**Robot vacuum and mop with laser navigation**

**Who and why**
- Households with hard floors, rugs and pets want daily cleaning that plans its own route, also in the dark.
- A consumer brand sells it under its own name and has it made under contract: 300,000 a year.

**Cleaning**
- Swept path at least 140 mm; bristles reach within 30 mm of a square corner.
- Fan suction at least 3,500 Pa.
- Holds at least 450 ml of dust and 220 ml of water.
- 90 minutes at rated power; travels at 0.25 m/s or more.

**Getting about**
- Turns round in a 400 mm gap and passes under furniture 110 mm high.
- Crosses square door sills 20 mm high.
- Stops at stairs. Touches furniture with no more than 3 N before it reacts.

**Fixed by others**
- Electrical rating 14.4 V, 40 W.
- The brand's existing dock gives 20 V, 1 A through two contacts, 80 mm apart, 62 mm behind the robot's foremost edge and 9.5 mm above the floor. Its infrared beacon is 56 mm above the floor.
- Laser class 1.

**Owner and service**
- At most 4 kg without water.
- Dust, filter, brushes and water are handled without tools. A service shop changes the battery with one screwdriver and leaves the top closed.
- No more than 68 dB(A) at 1 m.

**Cost and maker**
- Factory cost at most 95 US dollars.
- The maker is a plastics moulder with an assembly hall. Its moulds may have slides, but no unscrewing cores. Assembly is by hand, so modules must be built and tested on side benches.

**Design reasoning**

**A disc that turns round under a chair**

The 400 mm gap decides the outline. A body with a square front would sweep corners better, but to turn inside 400 mm its half-diagonal may be only 200 mm, which leaves a body 283 mm wide if it reaches as far ahead as to each side. I choose a disc 350 mm across with both drive wheels on its centre line. The lip on the bumper's foot reaches 178 mm ahead, so it sweeps a 356 mm circle.

The wheels stand 235 mm apart. A 168 mm roller and its gearbox fit between them, 4 mm behind the axle line. Further forward it could be longer, but there it would rise with the nose at every sill, and I want that space for the battery.

For 90 minutes at 40 W I need 60 Wh. Four lithium cells in series give 14.4 V, but one string holds only 37 Wh. Two strings hold 75 Wh. The 410 g pack lies 83.5 mm ahead of the axle. Its moment, 34 kg mm, outweighs a full water tank about 95 mm behind (26 kg mm). Dust and fan also pull to the rear, so the load left on the caster has to be summed from all masses, then tested.

Bin and fan fill the rear, the main board lies over the battery, and only the laser turret rises well above the lid. The top is at 96.8 mm.

**Keeping two tyres on the floor**

A rigid axle would lose grip as soon as the nose rides up. Each wheel therefore hangs on a trailing arm, pivoted 66 mm ahead of the axle, which is also its gear case. It can drop 27 mm. A tension spring of 0.9 mm wire, stretched 33.6 mm, pulls with about 15 N at 40 mm from the pivot: 15 × 40 / 66 = 9 N at the tyre. Two tyres give 18 N, less than the wheels' share of the 34 N weight, so on a flat floor the arms stay on their stops and the body keeps its height.

Loaded with dust and water the robot weighs 39 N. If the caster carried nothing and the tyres gripped at 0.7, each could use 0.7 × 19.5 N × 0.035 m = 0.48 N m. A brushed motor limited to 12 mN m, through 57:1 at 75%, gives 0.51 N m, so the tyres should slip before the motor stalls. That is only 7% to spare on a guessed grip and efficiency, and has to be tested. At 4,700 rpm the robot runs at 0.30 m/s.

Geared brushless motors would last longer, but the cost target rules them out for wheels and brushes. The 57:1 takes four spur stages. Three equal ones would need wheels of about 46 teeth, and the case round the axle would hang some 5 mm lower.

The last mesh carries 0.5 / 0.0136 = 37 N on teeth 6.4 mm wide of module 0.8; with a form factor of 0.25 that is about 29 MPa. Acetal and nylon gears alternate along the train. A 688 ball bearing takes the wheel's overhung load, about 36 N, and the shaft's far end runs in the arm's cover.

**Hair, dust and air**

The roller's frame floats on two pivots, 3 degrees down and 6 up, and rests on skids that bend the blades by 1 mm. Its 8 W motor gives 8.5 mN m at 9,000 rpm; through 7:1 and some loss that is 0.05 N m, or 2.5 N at the blade tips. The side brush gets 0.035 N m through 32:1.

Air passes from the roller through a rubber bellows, the bin and a pleated filter to the fan, then through foam to slots in the rear wall. The fan is bought and brushless, because brushes would wear quickly at 26,000 rpm. It hangs in four rubber grommets.

**Seeing and touching**

The maker can't align optics, so I buy the ranging head. It turns at about 310 rpm on one thin ball bearing. A cheap 5 V motor beside it drives it by a round belt at 5.8:1, which leaves the centre free for the coil and the infrared receiver that carry power and data across.

The cap stands on three posts, each 4.4 mm wide. Each hides the laser once and the camera once a turn; the robot's own movement has to fill those gaps. The cap slides back 1.6 mm onto a switch when furniture catches it.

Two springs of 0.5 N hold the bumper forward in vees that also centre it. It moves 4 mm back or 3 mm sideways. The two switches stand at 45 degrees, so a push on one flank presses only that side's switch.

**Water stays outside**

With the pump in the body, the tank would need a hose coupling that could drip over the electronics. I put the pump in the tank, so only two spring contacts cross over. The tank slides under the tail on rails, and two sprung buttons hold it.

**Pieces at 300,000 a year**

Nearly everything is injection-moulded. That asks for walls near 1.8 mm, 0.6 degrees of draft, and 3 degrees where mould halves shut on each other. Without unscrewing cores I use plain cored holes, in which screws cut their own thread. The top panel and the bumper strip are located at two points and get slots or loose holes elsewhere for shrinkage.

The chassis is flame-retardant PC-ABS, because it encloses the battery on every side but the bottom. The bottom cover closes that side in the same material; plain ABS would cost less, but it burns. Bin and tank are clear PC, so the owner sees how full they are. Flat seals are die-cut from sheet, the caster's stem is cold-headed, and the charging contacts are stamped brass, nickel-plated.

**Leads and order of assembly**

Nearly all leads end in sockets on the main board. Those of the upper shell have loops, so they can be plugged in while the shell is held 70 mm above its seat.

Wheel modules, brush drive, blower, laser unit, bin and tank are built aside. Sensors, caster and modules go into the chassis, then the board, bumper and upper shell. From below come the roller module, battery and bottom cover, then roller, guard and side brush. The tank slides in last.

Battery and roller motor plug into the chassis floor under the bottom cover. To change the battery, one pulls off the side brush and undoes eight screws. The cover also holds up the roller frame's pivots, so that module comes loose too. I accept this.

**Against the brief**

- Turning gap: met, 356 mm of 400; only the soft side brush sweeps wider, and it bends. Height: met, 96.8 mm of 110. Mass: met, 3.5 kg of 4.
- Swept path: met, 164 mm of blade for 140. Corner: met, about 23 mm short with both walls touched, where 30 is allowed.
- Suction: the fan is rated at 4,000 Pa; leaks are to be tested.
- Dust: met; 193 mm × (51 × 51 + 36 × 16 mm²), less filter collar and door grips, is about 540 ml for 450. Water: met; 31,000 mm² × 9.2 mm, less pump and latch bays, is about 270 ml for 220.
- Running time: met, 75 Wh / 40 W = 112 minutes. Speed: to be tested; the limit for stairs leaves exactly the 0.25 m/s asked for, so the robot must prove that it stops in time from that speed.
- 14.4 V: met. 40 W: to be tested. The ratings of motors, laser head and pump add up to 39.8 W. Motor losses and the processor come on top, so the motors must run below their ratings on average. The controller must hold the total to 40 W by slowing the roller, as the fan can spare only 25 − 25 × (3,500 / 4,000)^1.5 = 4.5 W before it falls below 3,500 Pa. Suction has to be tested at that limit.
- Sills: missed. The bumper strip's underside is at 19 mm, so a square 20 mm sill trips the bumper. Its screw heads hang down to 18.1 mm. Lower sills meet ramps; climbing them is to be tested. Strip, screw heads and the ramps behind them must rise above 20 mm, and the bumper's springs and switches with them; the climb at 20 mm then needs a test too.
- Touch: springs and switches need about 1.7 N at the bumper and 2.3 N at the turret cap; friction comes on top, to be tested.
- Stairs: to be tested. The front sensors look 22 mm ahead of the caster's contact, and from 0.30 m/s stopping would take about 21 mm with 30 ms of delay and 0.4 g. That is too close, so the controller must limit forward travel to 0.25 m/s, where stopping takes about 8 + 8 = 16 mm. No sensor looks down behind the axle, so the robot may only reverse over floor it has just crossed.
- Dock contacts and beacon height: met. The contacts lie 2 × 40 = 80 mm apart, 178 − 116 = 62 mm behind the front and 18 − 8.5 = 9.5 mm up; the front window spans 49.5 to 63.5 mm, round the beacon's 56 mm. Dock supply: met, charging takes 0.9 A × 16.8 V = 15 W of 20 W. Laser class 1: met by the bought head.
- Tool-free care: met; bin and filter lift out, the roller's guard unclips, the side brush pulls off and buttons free the tank. Battery change: met, eight cross-recessed screws from below.
- Noise: to be tested; grommets and foam serve it.
- Cost: not costed; pieces and assembly must be priced against the 95 US dollars before release. Brushed motors, moulded gears and the belt drive serve it.

Two more weak spots: with an arm fully dropped, the spring leaves only about 4.5 N at the tyre. If the climbing tests show too little grip, the spring must be stronger. And the side brush uses the same nylon gear twice, so nylon meets nylon there, under a light load; unless a wear test clears the pair, the second gear must become acetal and the brush gear nylon.

To the buyer: the model that follows still lacks the higher bumper strip and ramps that a 20 mm sill calls for. They must be put right before it is released.

design.py (build123d, millimetres) builds the pieces and their assembly, and ends with product, the parts list, where each made piece names the folder of its shop programs. Its other words: bodies: what moves as one, the first standing still; joins: how the copies of a body hold; joints: a tree, each at 0 in the pose drawn; stops: copies that meet at the end of a range; couples: gears, screws, belts and cables; followers: pushed along until they touch; rolls: how it runs on the floor; springs: their two ends; cables: drawn only; order: each copy with the way it comes from, and how far; show: about six seconds of the product at work; along: threaded on before the wire is fixed; bends: pressed aside as the other moves; limbs: a latch, tab or flap that bends as part of its piece; yearly: how many are made in a year; spec: the ratings, loads, sizes and flows of such a product; drives: what moves each axis; tools: tool points with their payload. Part 1 of 5:

FILE: design.py
"""Robot vacuum and mop with a lidar turret. The nose points to -y; the side brush and the wall sensor are on its right, -x.
Shells have their origin on the floor under the body's centre, upright modules on the floor under their own axis, and lying ones on their axle."""
import math
from functools import cache

from build123d import *


# Mouldings and their screws
WALL = 1.8
DRAFT = 0.6
SHUT = 3  # the lean of an edge along which the halves of a mould shut on each other
COVE = WALL / 2  # the radius of inside corners between walls
TIGHT = 0.06  # a bearing on its crush ribs, or a pinion on its knurled shaft
PIN_FIT = 0.994  # a moulded hole over its steel pin; the fit only locates a plain pin, whose ends are shut in
BIG = dict(d=2.9, long=9.5, head=5.5, high=2.4, pilot=2.3, clear=3.2, boss=6.2)
SMALL = dict(d=2.2, long=6.5, head=4.2, high=1.8, pilot=1.75, clear=2.5, boss=5.0)

# Skin
BODY_R, HEIGHT = 175, 96.8
CREASE_Z, RIM_Z, RIM_R, RIM_IN_R = 73, 78.5, 169.3, 166.6
TOP_Z, TOP_T, TOP_R = 79, 2.6, 161
UNDER_TOP_Z = TOP_Z - TOP_T
SEAM_Y, SEAM_GAP, SCOOP_X, SCOOP_W = -44, 0.6, 131, 8
BUMPER_END_Y, REAR_END_Y, BUMPER_Z, STRIP_Z = -2, 9.5, 21, 19
LIP_R, LIP_AHEAD, LIP_Z, LIP_END_Y = 177, 1, 28, -10
FRONT_WINDOW = dict(angle=0, z=56.5, wide=52, high=14)
SIDE_WINDOW = dict(angle=-71.3, z=50, wide=22, high=38)
KEY_Y, KEY_SIZE, KEY_PITCH = -127, (61, 18), 20
VENT_X, VENT_ZS, VENT_HIGH = (48, 92), (43, 48, 53, 58, 63), 2.4

# Chassis, bottom cover and upper shell
FLOOR_Z, FLOOR_TOP, FLANGE_Z, FLANGE_TOP = 18, 20.5, 21.5, 23.5
BUMP, SWAY, CENTRING = 4, 3, 30  # the bumper's travel to the rear and to each side, and the slope of the vees that centre it
STEP_R, FLANGE_R, FLANGE_BACK = 164, 169.5, 1.2
NOSE_RAMP = (2.5, 1.6)  # the step's foot and the cover's edge slope up to the bumper strip, for sills
DECK_Z, DECK_TOP, DECK_R, REAR_WALL, SKIRT_Z = 72.5, 75, 164.8, 2.5, 40
COVER_Z, COVER_T, COVER_FLAT_R, COVER_END_Y = 9, 2.2, 128, 38.8
TOWER_Z = 63
TOWERS = [(-70, -133), (70, -133), (112, -98), (-140, 60), (140, 60), (-124, 104), (124, 104), (-49, 155)]
COVER_SCREWS = [(s * x, y) for s in (-1, 1) for x, y in ((52, -132), (25, -50), (84, -50), (155, 20))]
PANEL_SCREWS, PANEL_BOSS_Z = [(s * x, y) for s in (-1, 1) for x, y in ((55, -136), (127, -84), (65.8, -49.5), (92.2, -49.5))], 71
PANEL_CLEAR, PANEL_CUPS = 2.9, (5.6, 6.2)  # the two front cups locate the panel; the others and the holes take up the shrinkage
STRIP_ANGLES, STRIP_SCREW_R, BUMPER_BOSS_Z = (-78.5, -45, -10, 10, 45, 78.5), 170.4, 32
STRIP_SLOT = 1.2  # how much longer than wide the strip's four outer holes are
STOP_POST, STOP_POST_D, STOP_POST_Z, LEDGE_X = (159, -30), 3.6, 27, 12
BUMP_SPRING_X, BUMP_SPRING_Y, BUMP_SPRING_D, BUMP_Z = 58, (-159, -139), 6, 27.5
BUMP_SWITCH_AT, BUMP_SWITCH_ANGLE = (87, -136.3), 45
SWITCH, PLUNGER_OUT, PLUNGER_OFF, PLUNGER_TRAVEL, SWITCH_HOLE = (12.8, 5.8, 6.5), 8.2, 2.4, 5, (-3.25, 3.6)
BATTERY, BATTERY_Y, BATTERY_Z, POCKET_TOP = (137, 38, 38), -83.5, COVER_Z + COVER_T, 51.5
BATTERY_SOCKET, ROLLER_SOCKET = dict(at=(0, -54), wide=15), dict(at=(40, -54), wide=8)  # in the floor, under the bottom cover
SOCKET_LONG, SOCKET_TOP, SOCKET_EAR, PLUG_Z = 8, 30, (8, 24.2), 15
CONTACT_X, CONTACT_Y, CONTACT, CONTACT_T, CONTACT_SCREW = 40, -116, (18, 14, 8.5), 0.4, 13.5
CLIFF, CLIFFS = (18, 7, 14), [(-36, -146, -13), (36, -146, 13), (-155.5, -11, 90), (155.5, -11, 90)]
WALL_SENSOR, WALL_SENSOR_AT, WALL_SENSOR_EAR = (6, 10, 41), (-153.8, -52), (9.5, 29)  # the ear: behind the middle, and its level
SPEAKER_D, SPEAKER_AT = 28, (-82, 124)
ANTENNA_AT = (92, -118)

# Boards
BOARD_T = 1.6
MAIN_AT, MAIN_Z = (0, -88), 54
MAIN_HALF = [(56, 32), (56, 15), (84, 15), (84, -2), (70, -14), (70, -32)]
MAIN_HOLES = [(s * x, y) for s in (-1, 1) for x, y in ((79, 8), (63, -25))]
MAIN_RESTS = [(s * x, y) for s in (-1, 1) for x, y in ((20, -15.5), (34, 22))]
SOCKETS = {"battery": (64, 9), "left wheel": (68, -2), "right wheel": (-65, 9), "side brush": (-73, -2), "wall": (-61, -2), "left sensors": (47, -27), "right sensors": (-47, -27), "dock contacts": (29, -27),
           "keys": (10, -27), "dock receivers": (-10, -27), "roller": (48, 27), "fan": (47, 18), "pump": (63, -13), "speaker": (-48, 18), "lidar motor": (-48, 27), "lidar link": (-46, 9), "turret": (-62, -16), "antenna": (-28, -27), "bin": (-36.5, -27)}
KEY_BOARD, KEY_BOARD_Z, KEY_HOLES, KEY_SOCKET, KEY_SWITCH_H = (80, 16), 66, [(-35.5, 0), (35.5, 0)], (10, 4), 5
DOCK_BOARD, DOCK_AT, DOCK_Z, DOCK_HOLES, DOCK_SOCKET = (50, 18), (0, -149), 61.6, [(-21, 4), (21, 4)], (0, 4)

# Lid hinges
HINGE_X, HINGE_Y, HINGE_Z, HINGE_W, NECK_R, NECK_T, LID_OPEN = 79, -57, 72.5, 14, 15.2, 4.5, 95
HINGE_FOOT, LID_STOP_Z = 34, UNDER_TOP_Z - 1.2

# Lidar
LIDAR_Y, TURRET_R, BAND_Z, COLLAR_Z, COLLAR_IN_R, NOTCH_R = -51, 42, 88.2, 78, 33.8, 46.5
POST_ANGLES, POST_R, POST_W = (-90, 30, 150), 38.5, 4.4
ROTOR_R, ROTOR_TOP, EYE_X, EYE_Z, EYE_D = 31.7, 92.5, 16.2, 82.8, 10.5
LIDAR_BASE_Z, LIDAR_BEARING_Z, PLATFORM_Z, DRUM_R, BELT_Z, BELT_D, PULLEY_D = 61, 64, 73, 29.6, 67.5, 1.5, 9
LIDAR_MOTOR_FAR, LIDAR_MOTOR_ANGLE, LIDAR_SCREW_R, LIDAR_SCREW_ANGLES, HEAD_SCREW_Y = 50, 160, 47, (55, 125, 235, 305), 24
VANE_R, VANES, VANE_W, INDEX_W, VANE_Z, INTERRUPTER, INTERRUPTER_SCREW = 24.2, 14, 5, 2.2, 65.3, (2.6, 5.5, 6.8), (0, 37)
NUDGE, BRIM_R, GUIDE_X, GUIDE = 1.6, 49, 46.5, (2.2, 8)  # the turret slides back by NUDGE when it meets low furniture
TURRET_SPRING_AT, TURRET_SPRING_Y, TURRET_SWITCH_AT = (-5, 72.3), (-108, -98), (6.5, -103, 64.9)

# Gears as (teeth, module); teeth, pins and bushes get a PTFE grease that is safe on plastics before their cases are shut
PINION, FINE_WHEEL, MID_PINION, MID_WHEEL, LAST_PINION, AXLE_WHEEL = (12, 0.5), (32, 0.5), (12, 0.7), (34, 0.7), (12, 0.8), (34, 0.8)
BRUSH_WHEEL = (54, 0.5)
ROLLER_PINION, ROLLER_WHEEL, ROLLER_LAST, ROLLER_DRIVE = (14, 0.7), (46, 0.7), (14, 0.8), (30, 0.8)
SHIFT, BACKLASH, FACE, HEX = 0.3, 0.16, 3, 6.8

# Drive wheels; the arm's sizes run from the axle: x to the rear, y up, z outward from the middle of the tyre
TRACK, TYRE_R, TYRE_W, HUB_R, TREAD_BLOCKS = 235, 35, 20, 30, 20
PIVOT, WHEEL_MOTOR, SPRING_PEG, DROP = (-66, -7), (-49.7, 7), (-67, 33.3), 24
ARM_Z, ARM_IN_Z, ARM_RIM_Z, AXLE_CASE_R = 11.5, 13.5, 25.5, 17
ARM_SCREWS = [(-45, -9), (-10, 19.3), (16.7, -6.1)]
PIN_PLAY, PIN_SLOT, COVER_CLEAR = 0.06, 0.4, 2.6  # in the arm's cover: the room of the gear pins, across and along their slots, and the screws' holes
HOUSING_X, HOUSING_Y, HOUSING_Z, HOOD_X, HOOD_Z = (103.5, 149.1), (-72.8, 39), 61.2, 131, 74.2
PIVOT_PIN_X, PIVOT_BLOCK, BLISTER_Z = (97.5, 152.5), 4.6, 76.1
HOUSING_SCREWS, EAR_Z = [(100, -74), (152.3, 6), (120, 42.2)], 29.5
WHEEL_SPRING_X, WHEEL_SPRING_D, SPRING_POST_Y, SPRING_POST_D = 136, 7.5, 27, 4.4
LIFT_SWITCH_AT, LIFT_SWITCH_Z = (125.3, -42.3), 62.2  # the spring lug trips it in the last 2.5 mm of the wheel's drop

# Caster
CASTER_Y, FORK_R, TRAIL, CASTER_R, CASTER_W = -131, 21, 7.5, 11, 22
FORK_Z, STEM_Z, SOCKET_Z, STEM_TOP = 24.5, 31, 33, 52
FORK_RAMP_Z, FORK_RAMP = 16.5, 42

# Main roller
ROLLER_X, ROLLER_Y, ROLLER_Z, ROLLER_L, ROLLER_R, BLADES, BLADE_TWIST = -2, 4, 19.8, 168, 19.8, 4, 24
FRAME_Z, FRAME_R, FRAME_X, FRAME_PIVOT_Y, FRAME_ARM_X, FLOAT = 14.5, 21.3, (-94, 85), -52, 60, 6
SINK, SKID_Z = 3, 1  # the frame can drop SINK degrees; on a hard floor it rests on its skids, with the blades bent by SKID_Z
PINCH_X, PINCH_Y, PINCH_T, PINCH_TOP, PINCH_CATCH_Z = (32, 39.6), (26.2, 29.6), 1.8, 23.5, 17
FRAME_EAR, GUARD_Z, GUARD_HOOK_X, GUARD_HOOK_Z = (27, 18), 3, 42, 23
THROAT, THROAT_Y, THROAT_Z, BELLOWS_H, BLADE_T = (62, 15), 20, 42.5, 13.9, 1.5
COMB_XS, COMB_W, COMB_Z = (-54, -18, 18, 54), 4, GUARD_Z - 1.3
ROLLER_MOTOR_ANGLE, ROLLER_CASE_Z = 128.5, 15
BAY_X, BAY_Y, BAY_ROOF_Z, DOME_X, DOME_Y, DOME_Z = (-101.6, 102.5), (-28.5, 34.8), 52, (36, 82), -38.6, 69.6

# Side brush
BRUSH_AT, BRUSH_ARMS, BRUSH_HUB_R, BRUSH_HUB_Z = (-114, -92), (171, 291, 51), 9.5, 7.5
ARM_LINE = [(8, 12.4), (19, 11.8), (29, 8.3), (35, 4.8), (41, 2.2)]
TUFT_LINE = [(38.5, 3.1), (41, 2.2), (47, 1.5), (56, 1.6), (68, 2.1), (83, 2.8)]
BRUSH_MOTOR_FAR, BRUSH_MOTOR_ANGLE, BRUSH_TRAY_Z, BRUSH_LID_Z = 33, -41, 24, 37.2
BRUSH_SCREWS = [(-19, 7.7), (26, 2.5), (43.5, -27.5)]

# Air path
BIN_X, BIN_Y, BIN_STEP_Y, BIN_STEP_Z, BIN_TOP, BIN_WALL, BIN_R = 98.5, (2, 93), 38, 56, 74, 2, 3.2
DOOR_HINGE, DOOR_KNUCKLES = (101.8, BIN_TOP), (50, 82)
FILTER, FILTER_Z, FILTER_GASKET, FILTER_GASKET_Z, LIP_FLARE = (122, 38, 9), 47, (122, 41.4, 3), 46, 60
INLET, INLET_AT, INLET_Z, FLAP, BIN_CATCH = (60, 12.2), (ROLLER_X, THROAT_Y - 0.5), 61, (64, 21, 0.5), (8, 1.6)
INLET_LEAD = 1.2  # the chamfer that finds the bellows' nozzle
BIN_SENSOR, BIN_SENSOR_AT, BIN_SENSOR_Z, BIN_MAGNET = (6, 10, 1.6), (-65, 13), BAY_ROOF_Z + 1.6, (5, 2)  # on the brush bay's roof, under a magnet in the bin
DUCT_Y, DUCT_TOP, FAN_Y, FAN_Z, FAN_ANGLE = 94.8, 42, 135.5, 44, 35
FAN_EARS, FAN_GASKET, FAN_GASKET_T = [(41, 7), (41, 125), (41, 180), (43, 290)], (39, 28), 3.5
GROMMET, FAN_EAR_T = dict(brim=9, neck=6.8, bore=4.8, thick=1.4, squeezed=1.2), 2
FAN_MOUNT_Z, FAN_SCREW_Z = FAN_Z - GROMMET["squeezed"], FAN_Z + FAN_EAR_T + GROMMET["squeezed"]
OUTLET_Y, OUTLET, OUTLET_END = -26, 18, 34

# Water tank
TANK_R, TANK_Z, TANK_RIM, TANK_WALL, TANK_Y, HORN_X, HORN_Y = 171.5, 4.5, 15.7, 2, 40, 149, 28
LATCH_ANGLE, LATCH_Z, LATCH_SIZE, LATCH_TRAVEL = 15, 11.3, (21, 8.6), 3
LATCH_TOOTH_R, LATCH_BACK_R, LATCH_SPRING_R, LATCH_RUNNER_R = 165, 167.7, (156.9, 163.3), 159.3
RAIL_X, RAIL_Y, PUMP, PUMP_AT, FILL_AT, PAD_X = 110, (64, 112), (42, 16), (123, 62), (-60, 140), 124
PUMP_CONTACTS_EAR = (7, 24.2)  # behind the middle, and its level
PLUG_TAB = (22, 10)  # how far it reaches from the filler's middle, and its width
DRIP_Y, DRIP_STEP, DRIP_PITCH, DRIP_T, DRIP_HOLE_D = PUMP_AT[1], 5, 60, 0.5, 1.5
TANK_TOP = TANK_RIM + TANK_WALL


def polar(r, angle, about=(0, 0)):
    return about[0] + r * math.cos(math.radians(angle)), about[1] + r * math.sin(math.radians(angle))


def bearing_of(a, b):
    return math.degrees(math.atan2(b[1] - a[1], b[0] - a[0]))


def apart(a, b):
    """Centre distance of two gears."""
    return (a[0] + b[0]) * a[1] / 2


def between(a, ra, b, rb):
    """The place ra from a and rb from b, on the left of the way from a to b."""
    far = math.dist(a, b)
    return polar(ra, bearing_of(a, b) + math.degrees(math.acos((ra * ra + far * far - rb * rb) / (2 * ra * far))), a)


def swung(point, about, angle):
    return polar(math.dist(point, about), bearing_of(about, point) + angle, about)


def moved_by(points, shift):
    return [(x + shift[0], y + shift[1]) for x, y in points]


def both_sides(points):
    return [(s * x, y) for s in (1, -1) for x, y in points]


FIRST_GEAR = polar(apart(PINION, FINE_WHEEL), -25, WHEEL_MOTOR)
THIRD_GEAR = polar(apart(LAST_PINION, AXLE_WHEEL), 172)
SECOND_GEAR = between(FIRST_GEAR, apart(PINION, FINE_WHEEL), THIRD_GEAR, apart(MID_PINION, MID_WHEEL))
WHEEL_MOTOR_TURN = bearing_of(WHEEL_MOTOR, FIRST_GEAR) + 90
BRUSH_MOTOR = polar(BRUSH_MOTOR_FAR, BRUSH_MOTOR_ANGLE)
BRUSH_SECOND = polar(apart(PINION, BRUSH_WHEEL), -62)
BRUSH_FIRST = between(BRUSH_SECOND, apart(PINION, FINE_WHEEL), BRUSH_MOTOR, apart(PINION, FINE_WHEEL))
BRUSH_MOTOR_TURN = bearing_of(BRUSH_MOTOR, BRUSH_FIRST) + 90
ROLLER_GEAR = polar(apart(ROLLER_LAST, ROLLER_DRIVE), ROLLER_MOTOR_ANGLE)
ROLLER_MOTOR = polar(apart(ROLLER_PINION, ROLLER_WHEEL), ROLLER_MOTOR_ANGLE, ROLLER_GEAR)
ROLLER_CASE_SCREWS = [polar(13.8, 100, ROLLER_MOTOR), polar(20.3, 200, ROLLER_GEAR), polar(16.3, 10)]
LIDAR_MOTOR = polar(LIDAR_MOTOR_FAR, LIDAR_MOTOR_ANGLE)
LIDAR_SCREWS = [polar(LIDAR_SCREW_R, a) for a in LIDAR_SCREW_ANGLES]
POSTS = [polar(POST_R, a) for a in POST_ANGLES]
STRIP_SCREWS = [polar(STRIP_SCREW_R, a - 90) for a in STRIP_ANGLES]
FAN_SCREWS = [polar(r, a + FAN_ANGLE, (0, FAN_Y)) for r, a in FAN_EARS]
CONTACT_SCREWS = both_sides([(CONTACT_X + CONTACT_SCREW, CONTACT_Y)])
PIVOT_Y, PIVOT_Z = PIVOT[0], TYRE_R + PIVOT[1]
SET_BACK = (0, BUMP)
FAR = 200


# Outlines, and the features that are made from them

def rect(x0, x1, y0, y1, r=0):
    with BuildSketch() as outline:
        with Locations(((x0 + x1) / 2, (y0 + y1) / 2)):
            RectangleRounded(abs(x1 - x0), abs(y1 - y0), r) if r else Rectangle(abs(x1 - x0), abs(y1 - y0))
    return outline.sketch


def patch(wide, long, *places, r=0):
    """A rectangle round each place (x, y) or (x, y, turn)."""
    with BuildSketch() as outline:
        with Locations(*[Location((*p[:2], 0), (0, 0, p[2] if len(p) > 2 else 0)) for p in places or [(0, 0)]]):
            RectangleRounded(wide, long, r) if r else Rectangle(wide, long)
    return outline.sketch


def disc(d, *places):
    with BuildSketch() as outline:
        with Locations(*places or [(0, 0)]):
            Circle(d / 2)
    return outline.sketch


def ring(outside, inside, *places):
    return disc(outside, *places) - disc(inside, *places)


def oval(long, wide, *places):
    with BuildSketch() as outline:
        with Locations(*[Location((*p[:2], 0), (0, 0, p[2] if len(p) > 2 else 0)) for p in places or [(0, 0)]]):
            SlotOverall(long, wide)
    return outline.sketch


def poly(*points, r=0):
    if sum(a[0] * b[1] - a[1] * b[0] for a, b in zip(points, points[1:] + points[:1])) < 0:
        points = points[::-1]
    with BuildSketch() as outline:
        Polygon(*points, align=None)
        if r:
            fillet(outline.vertices(), r)
    return outline.sketch


def hexagon(across):
    return poly(*[polar(across / math.sqrt(3), 60 * k) for k in range(6)])


def belt_line(*circles, less=0):
    """The outline that a belt takes round circles (centre, radius), listed counter-clockwise."""
    circles = [(c, r - less) for c, r in circles]
    ways = [bearing_of(a, b) - math.degrees(math.acos((ra - rb) / math.dist(a, b))) for (a, ra), (b, rb) in zip(circles, circles[1:] + circles[:1])]
    with BuildSketch() as outline:
        with BuildLine():
            for k, (centre, r) in enumerate(circles):
                start, wrap = ways[k - 1], (ways[k] - ways[k - 1]) % 360
                ThreePointArc(*[polar(r, start + wrap * f, centre) for f in (0, 0.5, 1)])
                after, r_after = circles[(k + 1) % len(circles)]
                Line(polar(r, ways[k], centre), polar(r_after, ways[k], after))
        make_face()
    return outline.sketch


def teeth(gear):
    """Involute teeth of 20 degrees, one on +x. Pinions are shifted out and their wheels in."""
    count, module = gear
    shift, press = SHIFT if count < 17 else -SHIFT, math.radians(20)
    pitch = count * module / 2
    base, tip, root = pitch * math.cos(press), pitch + module * (1 + shift), pitch - module * (1.25 - shift)
    involute = lambda a: math.tan(a) - a
    half = lambda r: math.degrees((math.pi / 2 + 2 * shift * math.tan(press) - BACKLASH / 2) / count + involute(press) - involute(math.acos(min(base / r, 1))))
    low = max(base, root + 0.2 * module)
    flank = [low, low + 0.45 * (tip - low), tip]
    with BuildLine(mode=Mode.PRIVATE) as tooth:
        Line(polar(root, -half(low)), polar(low, -half(low)))
        ThreePointArc(*[polar(r, -half(r)) for r in flank])
        Line(polar(tip, -half(tip)), polar(tip, half(tip)))
        ThreePointArc(*[polar(r, half(r)) for r in flank[::-1]])
        Polyline(polar(low, half(low)), polar(root, half(low)), polar(root, 360 / count - half(low)))
    return Face(Wire([edge.rotate(Axis.Z, 360 * k / count) for k in range(count) for edge in tooth.edges()]))


def prism(outline, z0, z1, lean=DRAFT, on=Plane.XY):
    """The outline drawn from level z0 to z1. Its sides close in by lean on the way; walls to 3 mm stay square."""
    way, solids = on.z_dir * math.copysign(1, z1 - z0), []
    for face in outline.faces():
        solid = Solid.extrude(on.offset(z0) * face, way * abs(z1 - z0))
        if lean and (abs(z1 - z0) > 3 or lean != DRAFT):
            solid = solid.draft([f for f in solid.faces() if abs(f.normal_at().dot(way)) < 0.5], Plane(on.offset(z0).origin, z_dir=way), lean)
        solids.append(solid)
    return Part(solids)


def lathed(profile, *places):
    """A profile of (radius, height), turned about an upright axis at each place."""
    face = Plane.XZ * (poly(*profile) if isinstance(profile, list) else profile).face()
    return Part([Pos(*p) * Solid.revolve(face, 360, Axis.Z) for p in places or [(0, 0)]])


def edges_at(shape, z):
    return shape.edges().filter_by_position(Axis.Z, z - 0.01, z + 0.01)


def rounded(shape, z, r=COVE):
    """The shape with its edges on level z rounded."""
    return Part([solid.fillet(r, edges_at(solid, z)) for solid in shape.solids()])


def coved(shape, z, r=COVE, up=1):
    """What stands of the shape on a floor at level z, or hangs under it (up = -1), with a radius round its foot."""
    floor = prism(disc(3 * FAR), z, z - up * FAR, 0).solid()
    stands = [floor + solid for solid in shape.solids()]
    return [part for both in stands for part in (both.fillet(r, [edge for edge in edges_at(both, z) if edge.length < 9 * FAR]) - floor).solids()]


def eased(points, r, *corners):
    """A polygon with some of its corners rounded."""
    face = poly(*points).face()
    return face.fillet_2d(r, [face.vertices().sort_by_distance((*corner, 0))[0] for corner in corners])


def pad(outline, z0, z1, lean=DRAFT, on=Plane.XY):
    add(prism(outline, z0, z1, lean, on).solids())


def pocket(outline, z0, z1, lean=DRAFT, on=Plane.XY):
    add(prism(outline, z0, z1, lean, on).solids(), mode=Mode.SUBTRACT)


def taper(long):
    """How much a drafted pin grows across along that length."""
    return 2 * abs(long) * math.tan(math.radians(DRAFT))


def bore(d, z0, z1, *places, lead=0, on=Plane.XY, drafted=False):
    """Holes from z0 to z1, with a lead-in chamfer at z0; a drafted one has its size at z1."""
    down, r = math.copysign(lead, z1 - z0), (d + drafted * taper(z1 - z0)) / 2
    mouth = [(r + lead, z0), (r, z0 + down)] if lead else [(r, z0)]
    add([on * s for s in lathed([(0, z0), *mouth, (d / 2, z1), (0, z1)], *places).solids()], mode=Mode.SUBTRACT)


def peg(d, z0, z1, *places, lead=0, on=Plane.XY, drafted=False):
    """Pegs from z0 to z1, with a chamfer at z1; a drafted one has its size at z0."""
    back, r = math.copysign(lead, z0 - z1), (d - drafted * taper(z1 - z0)) / 2
    end = [(r, z1 + back), (r - lead, z1)] if lead else [(r, z1)]
    add([on * s for s in lathed([(0, z0), (d / 2, z0), *end, (0, z1)], *places).solids()])


def pilots(screw, z0, z1, *places, on=Plane.XY):
    """Cored holes for a screw that cuts its own thread."""
    bore(screw["pilot"] - taper(z1 - z0) / 2, z0, z1, *places, lead=0.3, on=on, drafted=True)


def bosses(screw, root, tip, *places, floor=None):
    pad(disc(screw["boss"], *places), tip, root, -DRAFT)
    pilots(screw, tip, root if floor is None else floor, *places)


def crush_ribs(d, z0, z1, side):
    """Straight ribs with a lead-in at z0, whose crests grip a ring of that diameter from outside (1) or inside (-1)."""
    crest, ramp = (d - side * TIGHT) / 2, math.copysign(0.6, z1 - z0)
    rib = lathed([(crest + side * 0.5, z0), (crest + side * 0.25, z0), (crest, z0 + ramp), (crest, z1), (crest + side * 0.5, z1)]) & prism(rect(0, d, -0.5, 0.5), z0, z1)
    with PolarLocations(0, 6):
        add(rib)


def seat(d, z0, z1):
    """A drafted seat, open at z0, with crush ribs."""
    bore(d + 0.2, z0, z1, lead=0.3, drafted=True)
    crush_ribs(d, z0, z1, 1)


ACROSS = Plane.YZ  # outlines in (y, z), drawn along x
ALONG = Plane(origin=(0, 0, 0), x_dir=(1, 0, 0), z_dir=(0, -1, 0))  # outlines in (x, z), drawn forward


# Chassis and bottom cover

def chassis_blank():
    """The chassis' outside, as a solid dish."""
    with BuildPart() as blank:
        add(lathed([(0, FLOOR_Z), (BODY_R - 4, FLOOR_Z), (BODY_R, FLANGE_Z), (BODY_R, FLANGE_TOP), (0, FLANGE_TOP)]))
        pocket(poly((-FAR, FLOOR_Z - 1), (REAR_END_Y + 0.2, FLOOR_Z - 1), (REAR_END_Y, FLANGE_Z), (REAR_END_Y, 30), (-FAR, 30)), -FAR, FAR, 0, ACROSS)
        add(lathed([(0, FLOOR_Z), (STEP_R - NOSE_RAMP[0], FLOOR_Z), (STEP_R - 0.1, FLOOR_Z + NOSE_RAMP[1]), (STEP_R, FLANGE_Z), (0, FLANGE_Z)], SET_BACK))
        pad(disc(2 * FLANGE_R, (0, FLANGE_BACK)) & rect(-FAR, FAR, -FAR, REAR_END_Y + 1), FLANGE_Z, FLANGE_TOP)
    return blank.part


def tank_slots():
    """Ways for the tank's rails and latch teeth, open to the rear."""
    tooth_x, tooth_y = polar(LATCH_TOOTH_R, LATCH_ANGLE)
    free = tooth_x - LATCH_TRAVEL + 2.1
    rail = [(RAIL_X - 1.5, RAIL_Y[0]), (RAIL_X + 1.5, RAIL_Y[0]), (RAIL_X + 1.5, 114), (RAIL_X + 5.5, 120), (RAIL_X + 5.5, 145), (RAIL_X - 3, 145), (RAIL_X - 3, 124), (RAIL_X - 1.5, 118)]
    latch = [(free - 4.4, tooth_y - 3.2), (tooth_x + 2.2, tooth_y - 3.2), (tooth_x + 2.2, tooth_y + 1.9), (free, tooth_y + 1.9), (free, tooth_y + 6), (tooth_x + 2.8, 66), (tooth_x + 2.8, 90), (free - 4.4, 90)]
    return [poly(*[(s * x, y) for x, y in way]) for s in (1, -1) for way in (rail, latch)]


def flange_notches():
    """Room for the bumper's bosses over its whole travel."""
    room = SMALL["boss"] / 2 + 0.4
    return [rect(x - room - SWAY, x + room + SWAY, y - 12, y + BUMP + room, room) for x, y in STRIP_SCREWS]


def by_bump_switch(s, out):
    """The place (x, y, turn) that lies so far out along the plunger of side s, from the switch's face."""
    turn = s * BUMP_SWITCH_ANGLE
    return (*polar(out, turn - 90, (s * BUMP_SWITCH_AT[0], BUMP_SWITCH_AT[1])), turn)


def brush_bay(grow=0):
    """The room in which the roller frame floats, grown by a wall, as three solids: a hood, a dome over the motor, and a niche for the other arm."""
    (y0, y1), low, slope = BAY_Y, FLOOR_Z - (grow == 0), 0.41 * grow
    hood_ = poly((y0 - grow, low), (y0 + 0.3 - grow, 36 + slope), (-12 - slope, BAY_ROOF_Z + grow), (y1 + 0.4 + grow / 2, BAY_ROOF_Z + grow), (y1 + 0.8 + grow / 2, low))
    dome = poly((DOME_Y - 0.4 - grow, low), (DOME_Y - grow, 57.5 + slope), (-29.5 - slope, DOME_Z + grow), (-14 + slope, DOME_Z + grow), (-3.6 + grow, 60 + slope), (-3.2 + grow, low))
    ends = lambda x0: prism(rect(x0 - grow, DOME_X[1] + 2, -FAR, y1 + grow), low, DECK_Z)
    niche = prism(patch(12 + 2 * grow, 16 + 2 * grow, (ROLLER_X - FRAME_ARM_X, DOME_Y + 7.6)), low, 24 + grow)
    return [(prism(hood_, -FAR, FAR, 0, ACROSS) & ends(BAY_X[0])).solid(), (prism(dome, -FAR, FAR, 0, ACROSS) & ends(DOME_X[0])).solid(), niche.solid()]


def short_of_bay_end():
    """All that lies to the right of the bay's open end, which leans."""
    return prism(rect(-FAR, DOME_X[1], -FAR, FAR), FLOOR_Z, DECK_Z, SHUT)


def bellows_window():
    return rect(ROLLER_X - 39, ROLLER_X + 39, 4.5, BAY_Y[1] - 0.4, 6)


def arm_level(y, angle):
    """The level of the roller frame's split plane at y, when it has swung up by that angle."""
    return FRAME_Z + (y - FRAME_PIVOT_Y) * math.tan(math.radians(angle))


def clip_plan(place, long, inner, outer):
    """Where the two clips at the ends of a sensor or switch stand, from inner to outer beyond those ends."""
    return [Pos(*place[:2]) * Rot(0, 0, place[2]) * rect(s * (long / 2 + inner), s * (long / 2 + outer), -CLIP_W / 2, CLIP_W / 2) for s in (1, -1)]


def clips(place, long, top):
    """Two hooks that snap over a sensor or switch; a core pin forms each barb through the floor."""
    side = [(0.25, FLOOR_TOP - 0.5), (0.1, top + 0.1), (-0.5, top + 0.1), (-0.5, top + 0.5), (0.5, top + 2.3), (1.25, top + 2.3), (1.55, FLOOR_TOP - 0.5)]
    hooks = [Pos(*place[:2]) * Rot(0, 0, place[2]) * prism(poly(*[(s * (long / 2 + x), z) for x, z in side]), -CLIP_W, CLIP_W, 0, ALONG) for s in (1, -1)]
    return [hook & prism(plan, FLOOR_Z - 1, top + 3, SHUT) for hook, plan in zip(hooks, clip_plan(place, long, -2, 3))]


CLIP_W = 4.8  # at the foot; clips and core pins taper together
CLIPPED = [(place, CLIFF[0], FLOOR_TOP + CLIFF[2]) for place in CLIFFS] + [(by_bump_switch(s, -SWITCH[2] / 2), SWITCH[1], FLANGE_TOP + SWITCH[0]) for s in (1, -1)]
WALL_SENSOR_SCREW, PUMP_CONTACTS_SCREW = (WALL_SENSOR_AT[0], WALL_SENSOR_AT[1] + WALL_SENSOR_EAR[0]), (PUMP_AT[0], PUMP_AT[1] + PUMP_CONTACTS_EAR[0])
SOCKET_SCREWS = moved_by([BATTERY_SOCKET["at"], ROLLER_SOCKET["at"]], (0, SOCKET_EAR[0]))


@cache
def make_chassis():
    with BuildPart() as chassis:
        add(chassis_blank())
        pocket(disc(2 * STEP_R - 4, SET_BACK), FLANGE_TOP, FLOOR_TOP, 3)
        add(lathed([(0, FLOOR_TOP), (BODY_R - 4.8, FLOOR_TOP), (BODY_R - 2.2, 22.3), (BODY_R - 2.2, 30), (0, 30)]) & prism(rect(-FAR, FAR, REAR_END_Y + 2, FAR), FLOOR_TOP, 30, -3), mode=Mode.SUBTRACT)
        root = FLOOR_TOP - 0.5
        # Battery pocket and caster socket, both open below
        add(coved(rounded(prism(patch(BATTERY[0] + 7, BATTERY[1] + 5, (0, BATTERY_Y), r=4), root, POCKET_TOP), POCKET_TOP, COVE + WALL), FLOOR_TOP))
        add(rounded(prism(patch(BATTERY[0] + 3, BATTERY[1] + 1.2, (0, BATTERY_Y), r=2), FLOOR_Z, POCKET_TOP - 2), POCKET_TOP - 2), mode=Mode.SUBTRACT)
        pad(patch(8, 1.4, *moved_by(MAIN_RESTS, MAIN_AT)), POCKET_TOP - 1.5, MAIN_Z)
        caster = (0, CASTER_Y)
        add(coved(rounded(prism(disc(2 * FORK_R + 6.8, caster), root, SOCKET_Z + 2), SOCKET_Z + 2, COVE + WALL), FLOOR_TOP, 0.6))
        add(rounded(prism(disc(2 * FORK_R + 3, caster), FLOOR_Z, SOCKET_Z), SOCKET_Z), mode=Mode.SUBTRACT)
        add(coved(prism(disc(10, caster), SOCKET_Z + 2, STEM_TOP + 2), SOCKET_Z + 2))
        bore(STEM_BORE, SOCKET_Z, STEM_TOP, caster, lead=0.5, drafted=True)  # the stem's round end bears on its floor
        # Bin well, with grooves for the flange of the fan duct
        well = rect(-BIN_X - 2.7, BIN_X + 2.7, BAY_Y[1] + 0.3, DUCT_Y + 0.7, 3.4) - rect(-BIN_X - 0.3, BIN_X + 0.3, BIN_STEP_Y + 0.2, BIN_Y[1] + 0.1, 1.5)
        keep = prism(rect(-FAR, FAR, BAY_Y[1], FAR) - rect(-69.3, 69.3, BIN_Y[1] - 5, FAR), FLOOR_TOP, DECK_Z, 0)
        add([wall & keep for wall in coved(prism(well, root, BIN_STEP_Z - 2), FLOOR_TOP)])
        pocket(rect(-BIN_X - 1.7, BIN_X + 1.7, BIN_STEP_Y - 1.2, BIN_Y[1] - 2), BIN_STEP_Z - 2, BIN_STEP_Z - 5, 30)  # lead-in
        for s in (1, -1):
            pad(poly(*[(s * x, DUCT_Y + y) for x, y in ((64.5, -2.1), (71.6, -2.1), (71.6, 4), (65.5, 4), (65.5, 1.95), (69.2, 1.95), (69.2, -0.1), (64.5, -0.1))]), root, 44)
        # Curbs under the wheel housings, and end stops for the pivot pins
        for s in (1, -1):
            x0, x1 = HOUSING_X
            curb = rect(s * (x0 - 0.3), s * (x1 + 0.3), HOUSING_Y[0] - 0.3, HOUSING_Y[1] + 0.3, 4.3) - rect(s * (x0 + WALL), s * (x1 - WALL), HOUSING_Y[0] + WALL, HOUSING_Y[1] - WALL, 2.2)
            pad(curb - rect(s * (x0 - 2), s * (x0 + 4), -60, -31), FLOOR_TOP, FLANGE_TOP, 1)
            pad(patch(1.6, 3.8, (s * (PIVOT_PIN_X[0] - 1.2), PIVOT_Y), (s * (PIVOT_PIN_X[1] + 1.2), PIVOT_Y)), root, PIVOT_Z + 1.5)
            pocket(rect(s * (x0 + WALL + 0.4), s * (x1 - WALL - 0.4), -54, HOUSING_Y[1] - WALL - 0.4, 2), FLOOR_Z, FLOOR_TOP)
        # Brush bay, walled and roofed against the inside; the gear case fills its left end
        add([wall & short_of_bay_end() for wall in coved(Part(brush_bay(1.6)), FLOOR_TOP)])
        for room in brush_bay():
            add(room.fillet(COVE, room.edges().filter_by(lambda edge: edge.center().Z > FLOOR_Z and edge.center().X < DOME_X[1])), mode=Mode.SUBTRACT)
        pocket(rect(DOME_X[1] - 2, BAY_X[1], DOME_Y - 0.4, BAY_Y[1]) - rect(0, DOME_X[1], -FAR, BAY_Y[0]), FLOOR_Z, FLOOR_TOP)
        pocket(bellows_window(), BAY_ROOF_Z - 1.2, BAY_ROOF_Z + 1.6)
        for x in (ROLLER_X - FRAME_ARM_X, ROLLER_X + FRAME_ARM_X):  # upper stops
            pad(rect(x - 4, x + 4, DOME_Y - 3, DOME_Y - 1), FLOOR_Z, arm_level(DOME_Y - 1, FLOAT) + 1.86)
        # Windows and bosses for the sockets of battery and roller motor
        for socket in (BATTERY_SOCKET, ROLLER_SOCKET):
            pocket(patch(socket["wide"] + 0.2, SOCKET_LONG + 0.2, socket["at"]), FLOOR_TOP, FLOOR_Z)
        bosses(SMALL, root, SOCKET_EAR[1], *SOCKET_SCREWS, floor=SOCKET_EAR[1] - 5.3)
        # Forks for the pivots of the roller frame
        for x in [ROLLER_X + s * FRAME_ARM_X + side * 6.3 for s in (1, -1) for side in (1, -1)]:
            pad(patch(4, 2, (x, FRAME_PIVOT_Y - 3.3), (x, FRAME_PIVOT_Y + 3.3)), FLOOR_Z, FRAME_Z - 2.3)
            pad(patch(4, 6, (x, FRAME_PIVOT_Y)), FLOOR_Z, FRAME_Z + 2.3)
        # Hollow towers for the upper shell, the main board and the fan, and the rim behind them
        add(coved(prism(disc(9.8, *TOWERS), TOWER_Z, root, -DRAFT), FLOOR_TOP))
        pocket(disc(7.2, *TOWERS), FLOOR_Z, TOWER_Z - 2.2)
        bore(BIG["clear"], TOWER_Z - 2.2, TOWER_Z, *TOWERS)
        board_screws = moved_by(MAIN_HOLES, MAIN_AT)
        add(coved(prism(disc(8, *board_screws), MAIN_Z - 7, root, -DRAFT), FLOOR_TOP))
        pocket(disc(5, *board_screws), FLOOR_Z, MAIN_Z - 9)
        bosses(BIG, MAIN_Z - 7, MAIN_Z, *board_screws, floor=MAIN_Z - 9)
        rim_r = BODY_R - REAR_WALL - 0.5
        rim = prism(ring(2 * rim_r, 2 * rim_r - 4.8) & rect(-100, 100, 0, FAR), root, SKIRT_Z)  # it locates the upper shell; two pairs of ribs brace it
        ribs = prism(patch(1.7, 24, *both_sides([(64, 146)])) + patch(1.7, 44, *both_sides([(100, 117)])), root, FLOOR_TOP + 8)
        add(coved(rim + ribs + prism(disc(8, *FAN_SCREWS), FAN_MOUNT_Z, root, -DRAFT), FLOOR_TOP, 0.6))
        pad(disc(GROMMET["bore"], *FAN_SCREWS), FAN_MOUNT_Z, FAN_SCREW_Z)  # the screw seats on this sleeve, and the fan touches only rubber
        pocket(disc(5, *FAN_SCREWS), FLOOR_Z, FAN_SCREW_Z - 11)
        pilots(BIG, FAN_SCREW_Z, FAN_SCREW_Z - 11, *FAN_SCREWS)
        bosses(BIG, root, EAR_Z, *both_sides(HOUSING_SCREWS), floor=FLOOR_TOP)
        bosses(BIG, root, BRUSH_LID_Z - 2, *moved_by(BRUSH_SCREWS, BRUSH_AT), floor=FLOOR_TOP + 1)
        for screw, places in ((BIG, COVER_SCREWS), (SMALL, CONTACT_SCREWS)):
            pad(disc(screw["boss"], *places), root, FLOOR_Z + screw["long"] + 1.2)
            pilots(screw, FLOOR_Z, FLOOR_Z + screw["long"] + (0.2 if screw is SMALL else -0.4), *places)
        bore(13.4, FLOOR_Z, FLOOR_TOP, BRUSH_AT)
        bore(3, FLOOR_Z, FLOOR_TOP, *both_sides([(CONTACT_X, CONTACT_Y)]))
        # Seats for sensors, switches, springs and the speaker
        pad(patch(CLIFF[0] + 3.2, CLIFF[1] + 3.2, *CLIFFS, r=1), root, FLOOR_TOP + 3, 1)
        pocket(patch(CLIFF[0] + 0.2, CLIFF[1] + 0.2, *CLIFFS), FLOOR_TOP + 3, FLOOR_TOP)
        pocket(patch(CLIFF[0] - 3, CLIFF[1] - 2, *CLIFFS), FLOOR_TOP, FLOOR_Z)
        pad(patch(WALL_SENSOR[0] + 2.6, WALL_SENSOR[1] + 2.6, WALL_SENSOR_AT), FLANGE_Z, FLANGE_TOP + 3, 1)
        pocket(patch(WALL_SENSOR[0] + 0.2, WALL_SENSOR[1] + 0.2, WALL_SENSOR_AT), FLANGE_TOP + 3, FLANGE_TOP)
        bosses(SMALL, root, WALL_SENSOR_EAR[1], WALL_SENSOR_SCREW, floor=WALL_SENSOR_EAR[1] - 5.5)
        for s in (1, -1):
            place = by_bump_switch(s, -SWITCH[2] / 2)
            pad(patch(SWITCH[1] + 3.4, SWITCH[2] + 3, place), root, FLANGE_TOP + 2.5, 1)
            pocket(patch(SWITCH[1] + 0.2, SWITCH[2] + 0.1, place), FLANGE_TOP + 2.5, FLANGE_TOP)
            pad(patch(SWITCH[1] - 1, 1.3, by_bump_switch(s, -SWITCH[2] - 0.7)), FLANGE_TOP + 2.5, FLANGE_TOP + 8)
            x, back = s * BUMP_SPRING_X, BUMP_SPRING_Y[1]
            pad(rect(x - 4.9, x + 4.9, back - 3, back + 1.7) - rect(x - 3.3, x + 3.3, back - 9, back - 0.1), root, BUMP_Z + 4)
            pad(rect(x - 2, x + 2, back - 2.5, back), root, BUMP_Z - BUMP_SPRING_D / 2 - 0.1)
            # The post that ends the bumper's travel, and the rib on which its loop rides
            pad(rect(s * (HOUSING_X[1] + 0.2), s * (STOP_POST[0] + 1), STOP_POST[1] - 1, STOP_POST[1] + 1), root, FLANGE_TOP)
            pad(disc(STOP_POST_D, (s * STOP_POST[0], STOP_POST[1])), root, FLANGE_TOP)
            peg(STOP_POST_D, FLANGE_TOP, STOP_POST_Z, (s * STOP_POST[0], STOP_POST[1]), lead=0.5)
        for place, long, top in CLIPPED:
            for window in clip_plan(place, long, -1.8, 0.7):
                pocket(window, FLOOR_Z - 1, FLANGE_TOP + 3, SHUT)
            add(clips(place, long, top))
        pad(ring(SPEAKER_D + 3, SPEAKER_D + 0.2, SPEAKER_AT), FLOOR_TOP, FLOOR_TOP + 3)
        wide, long, _ = BIN_SENSOR
        pad(patch(wide + 2.2, long + 2.2, BIN_SENSOR_AT, r=1) - patch(wide + 0.2, long + 0.2, BIN_SENSOR_AT) - patch(wide - 2, long, *moved_by([BIN_SENSOR_AT], (0, -2))), BIN_SENSOR_Z, BIN_SENSOR_Z + 1)
        pad(patch(13, 8, PUMP_AT), FLOOR_TOP, FLOOR_TOP + 1)
        pocket(patch(10.2, 5.2, PUMP_AT), FLOOR_TOP + 1, FLOOR_Z)
        bosses(SMALL, root, PUMP_CONTACTS_EAR[1], PUMP_CONTACTS_SCREW, floor=PUMP_CONTACTS_EAR[1] - 5.3)
        # Floor ribs
        pad(patch(1.2, 33, *[(x, -46) for x in (-42, -12, 12, 31)]), FLOOR_TOP, FLOOR_TOP + 3)
        pad(patch(40, 1.4, (0, FAN_Y)), FLOOR_TOP, FLOOR_TOP + 4.2)  # carries the fan duct
        # All that was raised over the flange ends at the outside of the dish
        add(prism(ring(2 * FAR, 2 * STEP_R - 1, SET_BACK) & rect(-FAR, FAR, -FAR, 0), FLOOR_Z, FLANGE_Z, 0) - chassis_blank(), mode=Mode.SUBTRACT)
        for slot in tank_slots():
            add(prism(slot, FLANGE_Z, FLOOR_Z - 1, -1) + prism(slot, FLANGE_Z, FLANGE_TOP + 1), mode=Mode.SUBTRACT)
        for s in (1, -1):  # ramps that lead the rails' flanges onto the floor
            pocket(poly((RAIL_Y[1], FLOOR_TOP), (RAIL_Y[1] + 8, FLOOR_TOP - 1.8), (RAIL_Y[1] + 8, FLOOR_TOP)), s * (RAIL_X + 1), s * (RAIL_X + 5), 0, ACROSS)
        for notch in flange_notches():
            pocket(notch, FLANGE_Z, FLANGE_TOP)
    return chassis.part


def cover_blank(up=0):
    """All that lies over the bottom cover's underside, raised by up: a flat dish with a ramp round it and a hollow for the side brush."""
    edge = FLOOR_Z - COVER_T
    dish = lathed([(0, COVER_Z + up), (COVER_FLAT_R, COVER_Z + up), (STEP_R - 7, edge + up), (FAR + 60, edge + up), (FAR + 60, 40), (0, 40)], SET_BACK)
    return dish - lathed([(0, 0), (37, 0), (37, COVER_Z + up - 0.4), (17, edge + up - 0.3), (0, edge + up - 0.3)], BRUSH_AT)


COVER_R, COVER_AT, COVER_EDGE_Z = STEP_R - 0.7, (0, BUMP + 2), FLOOR_Z - 0.7


@cache
def make_bottom_cover():
    with BuildPart() as cover:
        plan = disc(2 * COVER_R, COVER_AT) & rect(-FAR, FAR, -FAR, HORN_Y - 1.5) + rect(-104.5, 104.5, 0, COVER_END_Y)
        plan -= patch(42, 100, *both_sides([(126.5, -2)]), r=3)
        add(cover_blank() - cover_blank(COVER_T))
        add(prism(plan, 0, FLOOR_Z, 0), mode=Mode.INTERSECT)
        add(lathed([(COVER_R + 1, COVER_EDGE_Z + 0.55), (COVER_R - 9, COVER_EDGE_Z - 4.95), (COVER_R + 1, COVER_EDGE_Z - 4.95)], COVER_AT), mode=Mode.SUBTRACT)  # the ramp for sills
        pad(rect(-102, 102, COVER_END_Y - 2, COVER_END_Y - 0.4), COVER_Z + 1, FLOOR_Z)
        add(prism(disc(9.8, *COVER_SCREWS), FLOOR_Z, COVER_Z - 1, -1) & cover_blank(1))
        pocket(disc(6.4, *COVER_SCREWS), FLOOR_Z - WALL, COVER_Z - 1, -1)
        bore(BIG["clear"], FLOOR_Z - WALL, FLOOR_Z, *COVER_SCREWS)
        pocket(rect(BAY_X[0] + 0.2, BAY_X[1] - 0.5, -25, BAY_Y[1] + 0.6, 3) + rect(DOME_X[1] - 2, BAY_X[1] - 0.5, -28, 0, 3), 0, FLOOR_Z, 0)
        pocket(disc(2 * FORK_R + 3, (0, CASTER_Y)) + disc(14, BRUSH_AT) + patch(CLIFF[0] - 2, CLIFF[1] - 1, *CLIFFS, r=1), 0, FLOOR_Z, 0)
        pocket(patch(CONTACT[0] + 1, CONTACT[1] + 1, *both_sides([(CONTACT_X, CONTACT_Y)]), r=1), 0, FLOOR_Z, 0)
        # Pads under the frame's pivots, and the rests on which its arms lie
        for x in (ROLLER_X - FRAME_ARM_X, ROLLER_X + FRAME_ARM_X):
            pad(patch(17, 2, (x, FRAME_PIVOT_Y)), COVER_Z + 1, FRAME_Z - 2.3)
            pad(patch(12, 1.6, (x, -30.5)), COVER_Z + 1, arm_level(-29.7, -SINK) - 1.5)
    return cover.part

@cache
def make_charging_contact():
    """Origin: the middle of the face that meets the dock."""
    wide, long, high = CONTACT
    with BuildPart() as contact:
        with BuildSketch(Plane.XZ):
            with BuildLine():
                t = CONTACT_T / 2
                FilletPolyline((t - wide / 2, high), (t - wide / 2, t), (wide / 2 - t, t), (wide / 2 - t, high - t), (CONTACT_SCREW + 3.5, high - t), radius=3 * t)
            trace(line_width=CONTACT_T)
        extrude(amount=long / 2, both=True)
        bore(SMALL["clear"], high - 1, high, (CONTACT_SCREW, 0))
    return contact.part


# Upper shell, top panel, lid and keys

def wall_r(z):
    """Outer radius of the side wall, which leans in toward the crease."""
    return BODY_R - (z - FLANGE_TOP) * math.tan(math.radians(DRAFT))


def vent_slots():
    return patch(VENT_X[1] - VENT_X[0], VENT_HIGH, *[(s * sum(VENT_X) / 2, z) for s in (1, -1) for z in VENT_ZS], r=1)


def bin_opening():
    door = [rect(BIN_X - 5, DOOR_HINGE[0] + 6.4, DOOR_KNUCKLES[0] - 8, DOOR_KNUCKLES[1] + 8), rect(-BIN_X - 7, -BIN_X + 5, 52, 76)]
    return rect(-BIN_X - 1.2, BIN_X + 1.2, BIN_Y[0] - 1, BIN_Y[1] + 1, 4) + door


CATCH_FINGER_Y, CATCH_ROOT_X = (BIN_Y[1] + BIN_CATCH[1] + 0.2, BIN_Y[1] + BIN_CATCH[1] + 2.8), 17
TURRET_SWITCH_SCREW = (TURRET_SWITCH_AT[0] + PLUNGER_OFF - SWITCH_HOLE[0], TURRET_SWITCH_AT[1] + SWITCH_HOLE[1])


def catch_nose():
    y, z = CATCH_FINGER_Y[0], BIN_TOP - 0.1
    return poly((y, z), (y - 1, z + 1), (y - 1, z + 1.3), (y, z + 2.3), (y + 1.5, z + 2.3), (y + 1.6, z))


@cache
def make_upper_shell():
    with BuildPart() as shell:
        # Rear wall with its chamfered rim, deck, and the returns that close the gap to the bumper
        add(lathed(eased([(0, DECK_Z), (168.3, DECK_Z), (168.5, 75.8), (wall_r(72) - REAR_WALL, 72), (BODY_R - REAR_WALL, FLANGE_TOP), (BODY_R, FLANGE_TOP), (wall_r(CREASE_Z), CREASE_Z), (RIM_R, RIM_Z), (RIM_IN_R, RIM_Z), (RIM_IN_R - 0.2, DECK_TOP), (0, DECK_TOP)], 0.7, (168.5, 75.8), (wall_r(72) - REAR_WALL, 72))))
        pocket(rect(-FAR, FAR, -FAR, REAR_END_Y - 0.5), FLANGE_TOP, TOP_Z, -DRAFT)
        front = disc(2 * DECK_R) & disc(2 * (STEP_R + 3.8), SET_BACK) & rect(-FAR, FAR, -FAR, REAR_END_Y + 1.5)
        pad(front, DECK_Z, DECK_TOP)
        add(front_wall())
        upright = shell.edges().filter_by(lambda edge: edge.bounding_box().size.Z > 40)
        fillet([upright.sort_by_distance((*corner, SKIRT_Z))[0] for corner in both_sides([(DECK_R, REAR_END_Y - 0.5), (BODY_R - REAR_WALL - 0.5, REAR_END_Y + 2)])], 0.6)
        pocket(vent_slots(), -FAR, -135, 0, ALONG)
        # Hole, guide slots and spring trough for the floating turret, and the seat of its switch
        lidar = (0, LIDAR_Y)
        bore(2 * TURRET_R + 2, DECK_Z, DECK_TOP, lidar)
        pocket(patch(GUIDE[0] + 0.4, GUIDE[1] + NUDGE, *both_sides([(GUIDE_X, LIDAR_Y + NUDGE / 2)])), DECK_Z, DECK_TOP)
        (x, z), (y0, y1) = TURRET_SPRING_AT, TURRET_SPRING_Y
        pad(rect(x - 4.4, x + 4.4, y0 - 4, y1 + 1.7), DECK_Z, z - 4.2)
        pocket(rect(x - 2.7, x + 2.7, y0 - 2.3, y1 + 0.05), DECK_TOP, z - 2.6)
        x, y, z = TURRET_SWITCH_AT
        pocket(patch(4.6, 2.6 + NUDGE, (x, y - PLUNGER_OUT - 1 + NUDGE / 2)), DECK_Z, DECK_TOP)
        pad(patch(1.6, SWITCH[2] + 3, (x + 2, y + SWITCH[2] / 2)), DECK_Z, z + SWITCH[1] / 2)
        pad(patch(4, 1.4, (x + 2, y + SWITCH[2] + 0.8)), DECK_Z, z)
        bosses(SMALL, DECK_Z, z + SWITCH[1] / 2, TURRET_SWITCH_SCREW, floor=DECK_TOP - 1.2)
        # Blisters over the wheel housings
        for s in (1, -1):
            pad(rect(s * (HOUSING_X[0] - 1.8), s * (HOOD_X + 1.8), -21.5, 21.5, 2), DECK_TOP, BLISTER_Z)
            pocket(rect(s * HOUSING_X[0], s * HOOD_X, -19.8, 19.8), DECK_Z, HOOD_Z + 0.2)
        # Opening and skirt for the bin
        skirt = coved(prism(rect(-BIN_X + 4, BIN_X - 4, BIN_Y[0] - 3, BIN_Y[0] - 1), DECK_Z, 66), DECK_Z, up=-1)[0]
        add(skirt - prism(bin_opening(), DECK_Z, 66, 0))
        pocket(bin_opening(), DECK_Z, DECK_TOP)
        # The springy finger that clicks over the bin's lug; its nose slopes both ways, so that a pull of 10 N frees the bin
        y0, y1 = CATCH_FINGER_Y
        pocket(rect(-BIN_CATCH[0] / 2 - 2, CATCH_ROOT_X, BIN_Y[1], y1 + 1.6) - rect(-BIN_CATCH[0] / 2, CATCH_ROOT_X + 1, y0, y1), DECK_Z, DECK_TOP)
        pad(catch_nose(), -BIN_CATCH[0] / 2, BIN_CATCH[0] / 2, 0, ACROSS)
        # Wells and saddles for the lid's hinges
        for x in (HINGE_X, -HINGE_X):
            half, end = HINGE_W / 2 + 0.3, HINGE_Y + HINGE_FOOT + 0.5
            pad(rect(x - half - 1.8, x + half + 1.8, HINGE_Y - 5.8, HINGE_Y + NECK_R + NECK_T) + patch(HINGE_W + 11, 7.8, (x, HINGE_Y)), DECK_Z, HINGE_Z - 3.9, SHUT)
            pocket(rect(x - half, x + half, HINGE_Y - 4, end), DECK_TOP, HINGE_Z - 3.9)
            pocket(patch(HINGE_W + 7.4, 4.3, (x, HINGE_Y)), DECK_TOP, HINGE_Z - 2.1)
        # Bosses and cups
        bosses(BIG, DECK_Z, TOWER_Z, *TOWERS, *moved_by(LIDAR_SCREWS, lidar))
        bosses(SMALL, DECK_Z, KEY_BOARD_Z + BOARD_T, *moved_by(KEY_HOLES, (0, KEY_Y)), floor=DECK_Z + 0.6)
        bosses(SMALL, DECK_Z, DOCK_Z, *moved_by(DOCK_HOLES, DOCK_AT))
        pad(disc(9, *PANEL_SCREWS), DECK_Z, PANEL_BOSS_Z - WALL)
        pocket(disc(PANEL_CUPS[0], *PANEL_SCREWS[::4]) + disc(PANEL_CUPS[1], *PANEL_SCREWS[1:4], *PANEL_SCREWS[5:]), DECK_TOP, PANEL_BOSS_Z)
        bore(PANEL_CLEAR, PANEL_BOSS_Z - WALL, PANEL_BOSS_Z, *PANEL_SCREWS)
        pocket(oval(KEY_SIZE[0] - 3, KEY_SIZE[1] - 3, (0, KEY_Y)), DECK_Z, DECK_TOP)
        pad(patch(1.2, 50, *both_sides([(60, 126), (110, 118 - 20)])) + patch(120, 1.2, (0, 101.5)), DECK_Z, DECK_Z - 2)
    return shell.part


def under_deck(less, low):
    """What lies under the front of the deck, down to low."""
    return prism(disc(2 * (DECK_R - less)), DECK_Z, low, -DRAFT) & prism(disc(2 * (STEP_R + 3.8 - less), SET_BACK), DECK_Z, low, -DRAFT)


def wall_gaps():
    """Where the wall behind the bumper is open: in front of the sensors, and round the wheel housings."""
    return [prism(gap, DECK_Z - 3, FLANGE_TOP - 1, -SHUT) for gap in (rect(-28, 28, -FAR, -100), rect(-FAR, FAR, -82, -19.5))]


def front_wall():
    """The wall behind the bumper. At the sides it runs down to the flange, and returns behind the gap between bumper and rear wall."""
    returns = [prism(rect(s * 150, s * (BODY_R - 1.2), REAR_END_Y - 0.5, REAR_END_Y + 4), FLANGE_TOP, DECK_Z + 0.5) for s in (1, -1)]
    below, behind = prism(rect(-FAR, FAR, -FAR, -50), SKIRT_Z, FLANGE_TOP - 1, 0), prism(rect(-FAR, FAR, REAR_END_Y + 1.6, FAR), FLANGE_TOP, DECK_Z + 0.5)
    return under_deck(0, FLANGE_TOP) + returns - rounded(under_deck(2.3, FLANGE_TOP), DECK_Z) - wall_gaps() - below - behind


def top_disc():
    """Panel and lid are cut from one gloss disc with a chamfered edge, a set-back skirt and a chamfered hole for the turret."""
    with BuildPart() as top:
        add(lathed([(0, UNDER_TOP_Z), (TOP_R, UNDER_TOP_Z), (TOP_R, TOP_Z - 0.5), (TOP_R - 0.5, TOP_Z), (0, TOP_Z)]))
        add(lathed([(0, UNDER_TOP_Z), (NOTCH_R, UNDER_TOP_Z), (NOTCH_R, TOP_Z - 1.4), (NOTCH_R + 1.8, TOP_Z), (0, TOP_Z)], (0, LIDAR_Y)), mode=Mode.SUBTRACT)
        pad(ring(2 * TOP_R - 4, 2 * TOP_R - 6.6) - rect(-FAR, FAR, SEAM_Y - 3, SEAM_Y + 6), UNDER_TOP_Z, DECK_TOP)
    return top.part


@cache
def make_top_panel():
    with BuildPart() as panel:
        add(top_disc())
        edge = SEAM_Y - SEAM_GAP / 2
        pocket(rect(-FAR, FAR, edge, FAR), DECK_TOP - 1, TOP_Z + 1, 0)
        # The scoop along the seam, into which the lid's edge turns
        ramp = prism(poly((edge - SCOOP_W, TOP_Z), (edge + 1, TOP_Z - 1.3), (edge + 1, TOP_Z + 1), (edge - SCOOP_W, TOP_Z + 1)), -FAR, FAR, 0, ACROSS)
        add(ramp & prism(rect(-SCOOP_X, SCOOP_X, edge - SCOOP_W - 0.5, edge + 10, 7), TOP_Z - 2, TOP_Z + 1, 0), mode=Mode.SUBTRACT)
        pocket(oval(KEY_SIZE[0] + 0.5, KEY_SIZE[1] + 0.5, (0, KEY_Y)), UNDER_TOP_Z, TOP_Z)
        for x in (HINGE_X, -HINGE_X):  # the pads on which the open lid stops
            pad(poly((edge, LID_STOP_Z), (edge, UNDER_TOP_Z), (edge - 11, UNDER_TOP_Z), (edge - 7, LID_STOP_Z)), x - 12, x + 12, 0, ACROSS)
        bosses(SMALL, UNDER_TOP_Z, PANEL_BOSS_Z, *PANEL_SCREWS)
        pad(patch(1.4, 3.8, *both_sides([(HINGE_X + s * (HINGE_W / 2 + 1.8), HINGE_Y) for s in (1, -1)])), UNDER_TOP_Z, HINGE_Z + 2.1)  # keepers over the hinge stubs
    return panel.part


@cache
def make_lid():
    with BuildPart() as lid:
        add(top_disc())
        edge = SEAM_Y + SEAM_GAP / 2
        pocket(poly((-FAR, DECK_Z), (edge + 0.8, DECK_Z), (edge + 0.8, UNDER_TOP_Z), (edge, TOP_Z - 0.5), (edge, TOP_Z + 1), (-FAR, TOP_Z + 1)), -FAR, FAR, 0, ACROSS)
        # Fences that locate the hinges, and stiffening ribs
        for x in (HINGE_X, -HINGE_X):
            half, end = HINGE_W / 2 + 0.2, HINGE_Y + HINGE_FOOT + 0.2
            pad(rect(x - half - 1.2, x + half + 1.2, -34, end + 1.2) - rect(x - half, x + half, -35, end), UNDER_TOP_Z, UNDER_TOP_Z - 1.2)
        pad(patch(1.2, 76, *both_sides([(112, 62)])) + patch(225.2, 1.2, (0, 100)), UNDER_TOP_Z, DECK_TOP + 0.3)
    return lid.part
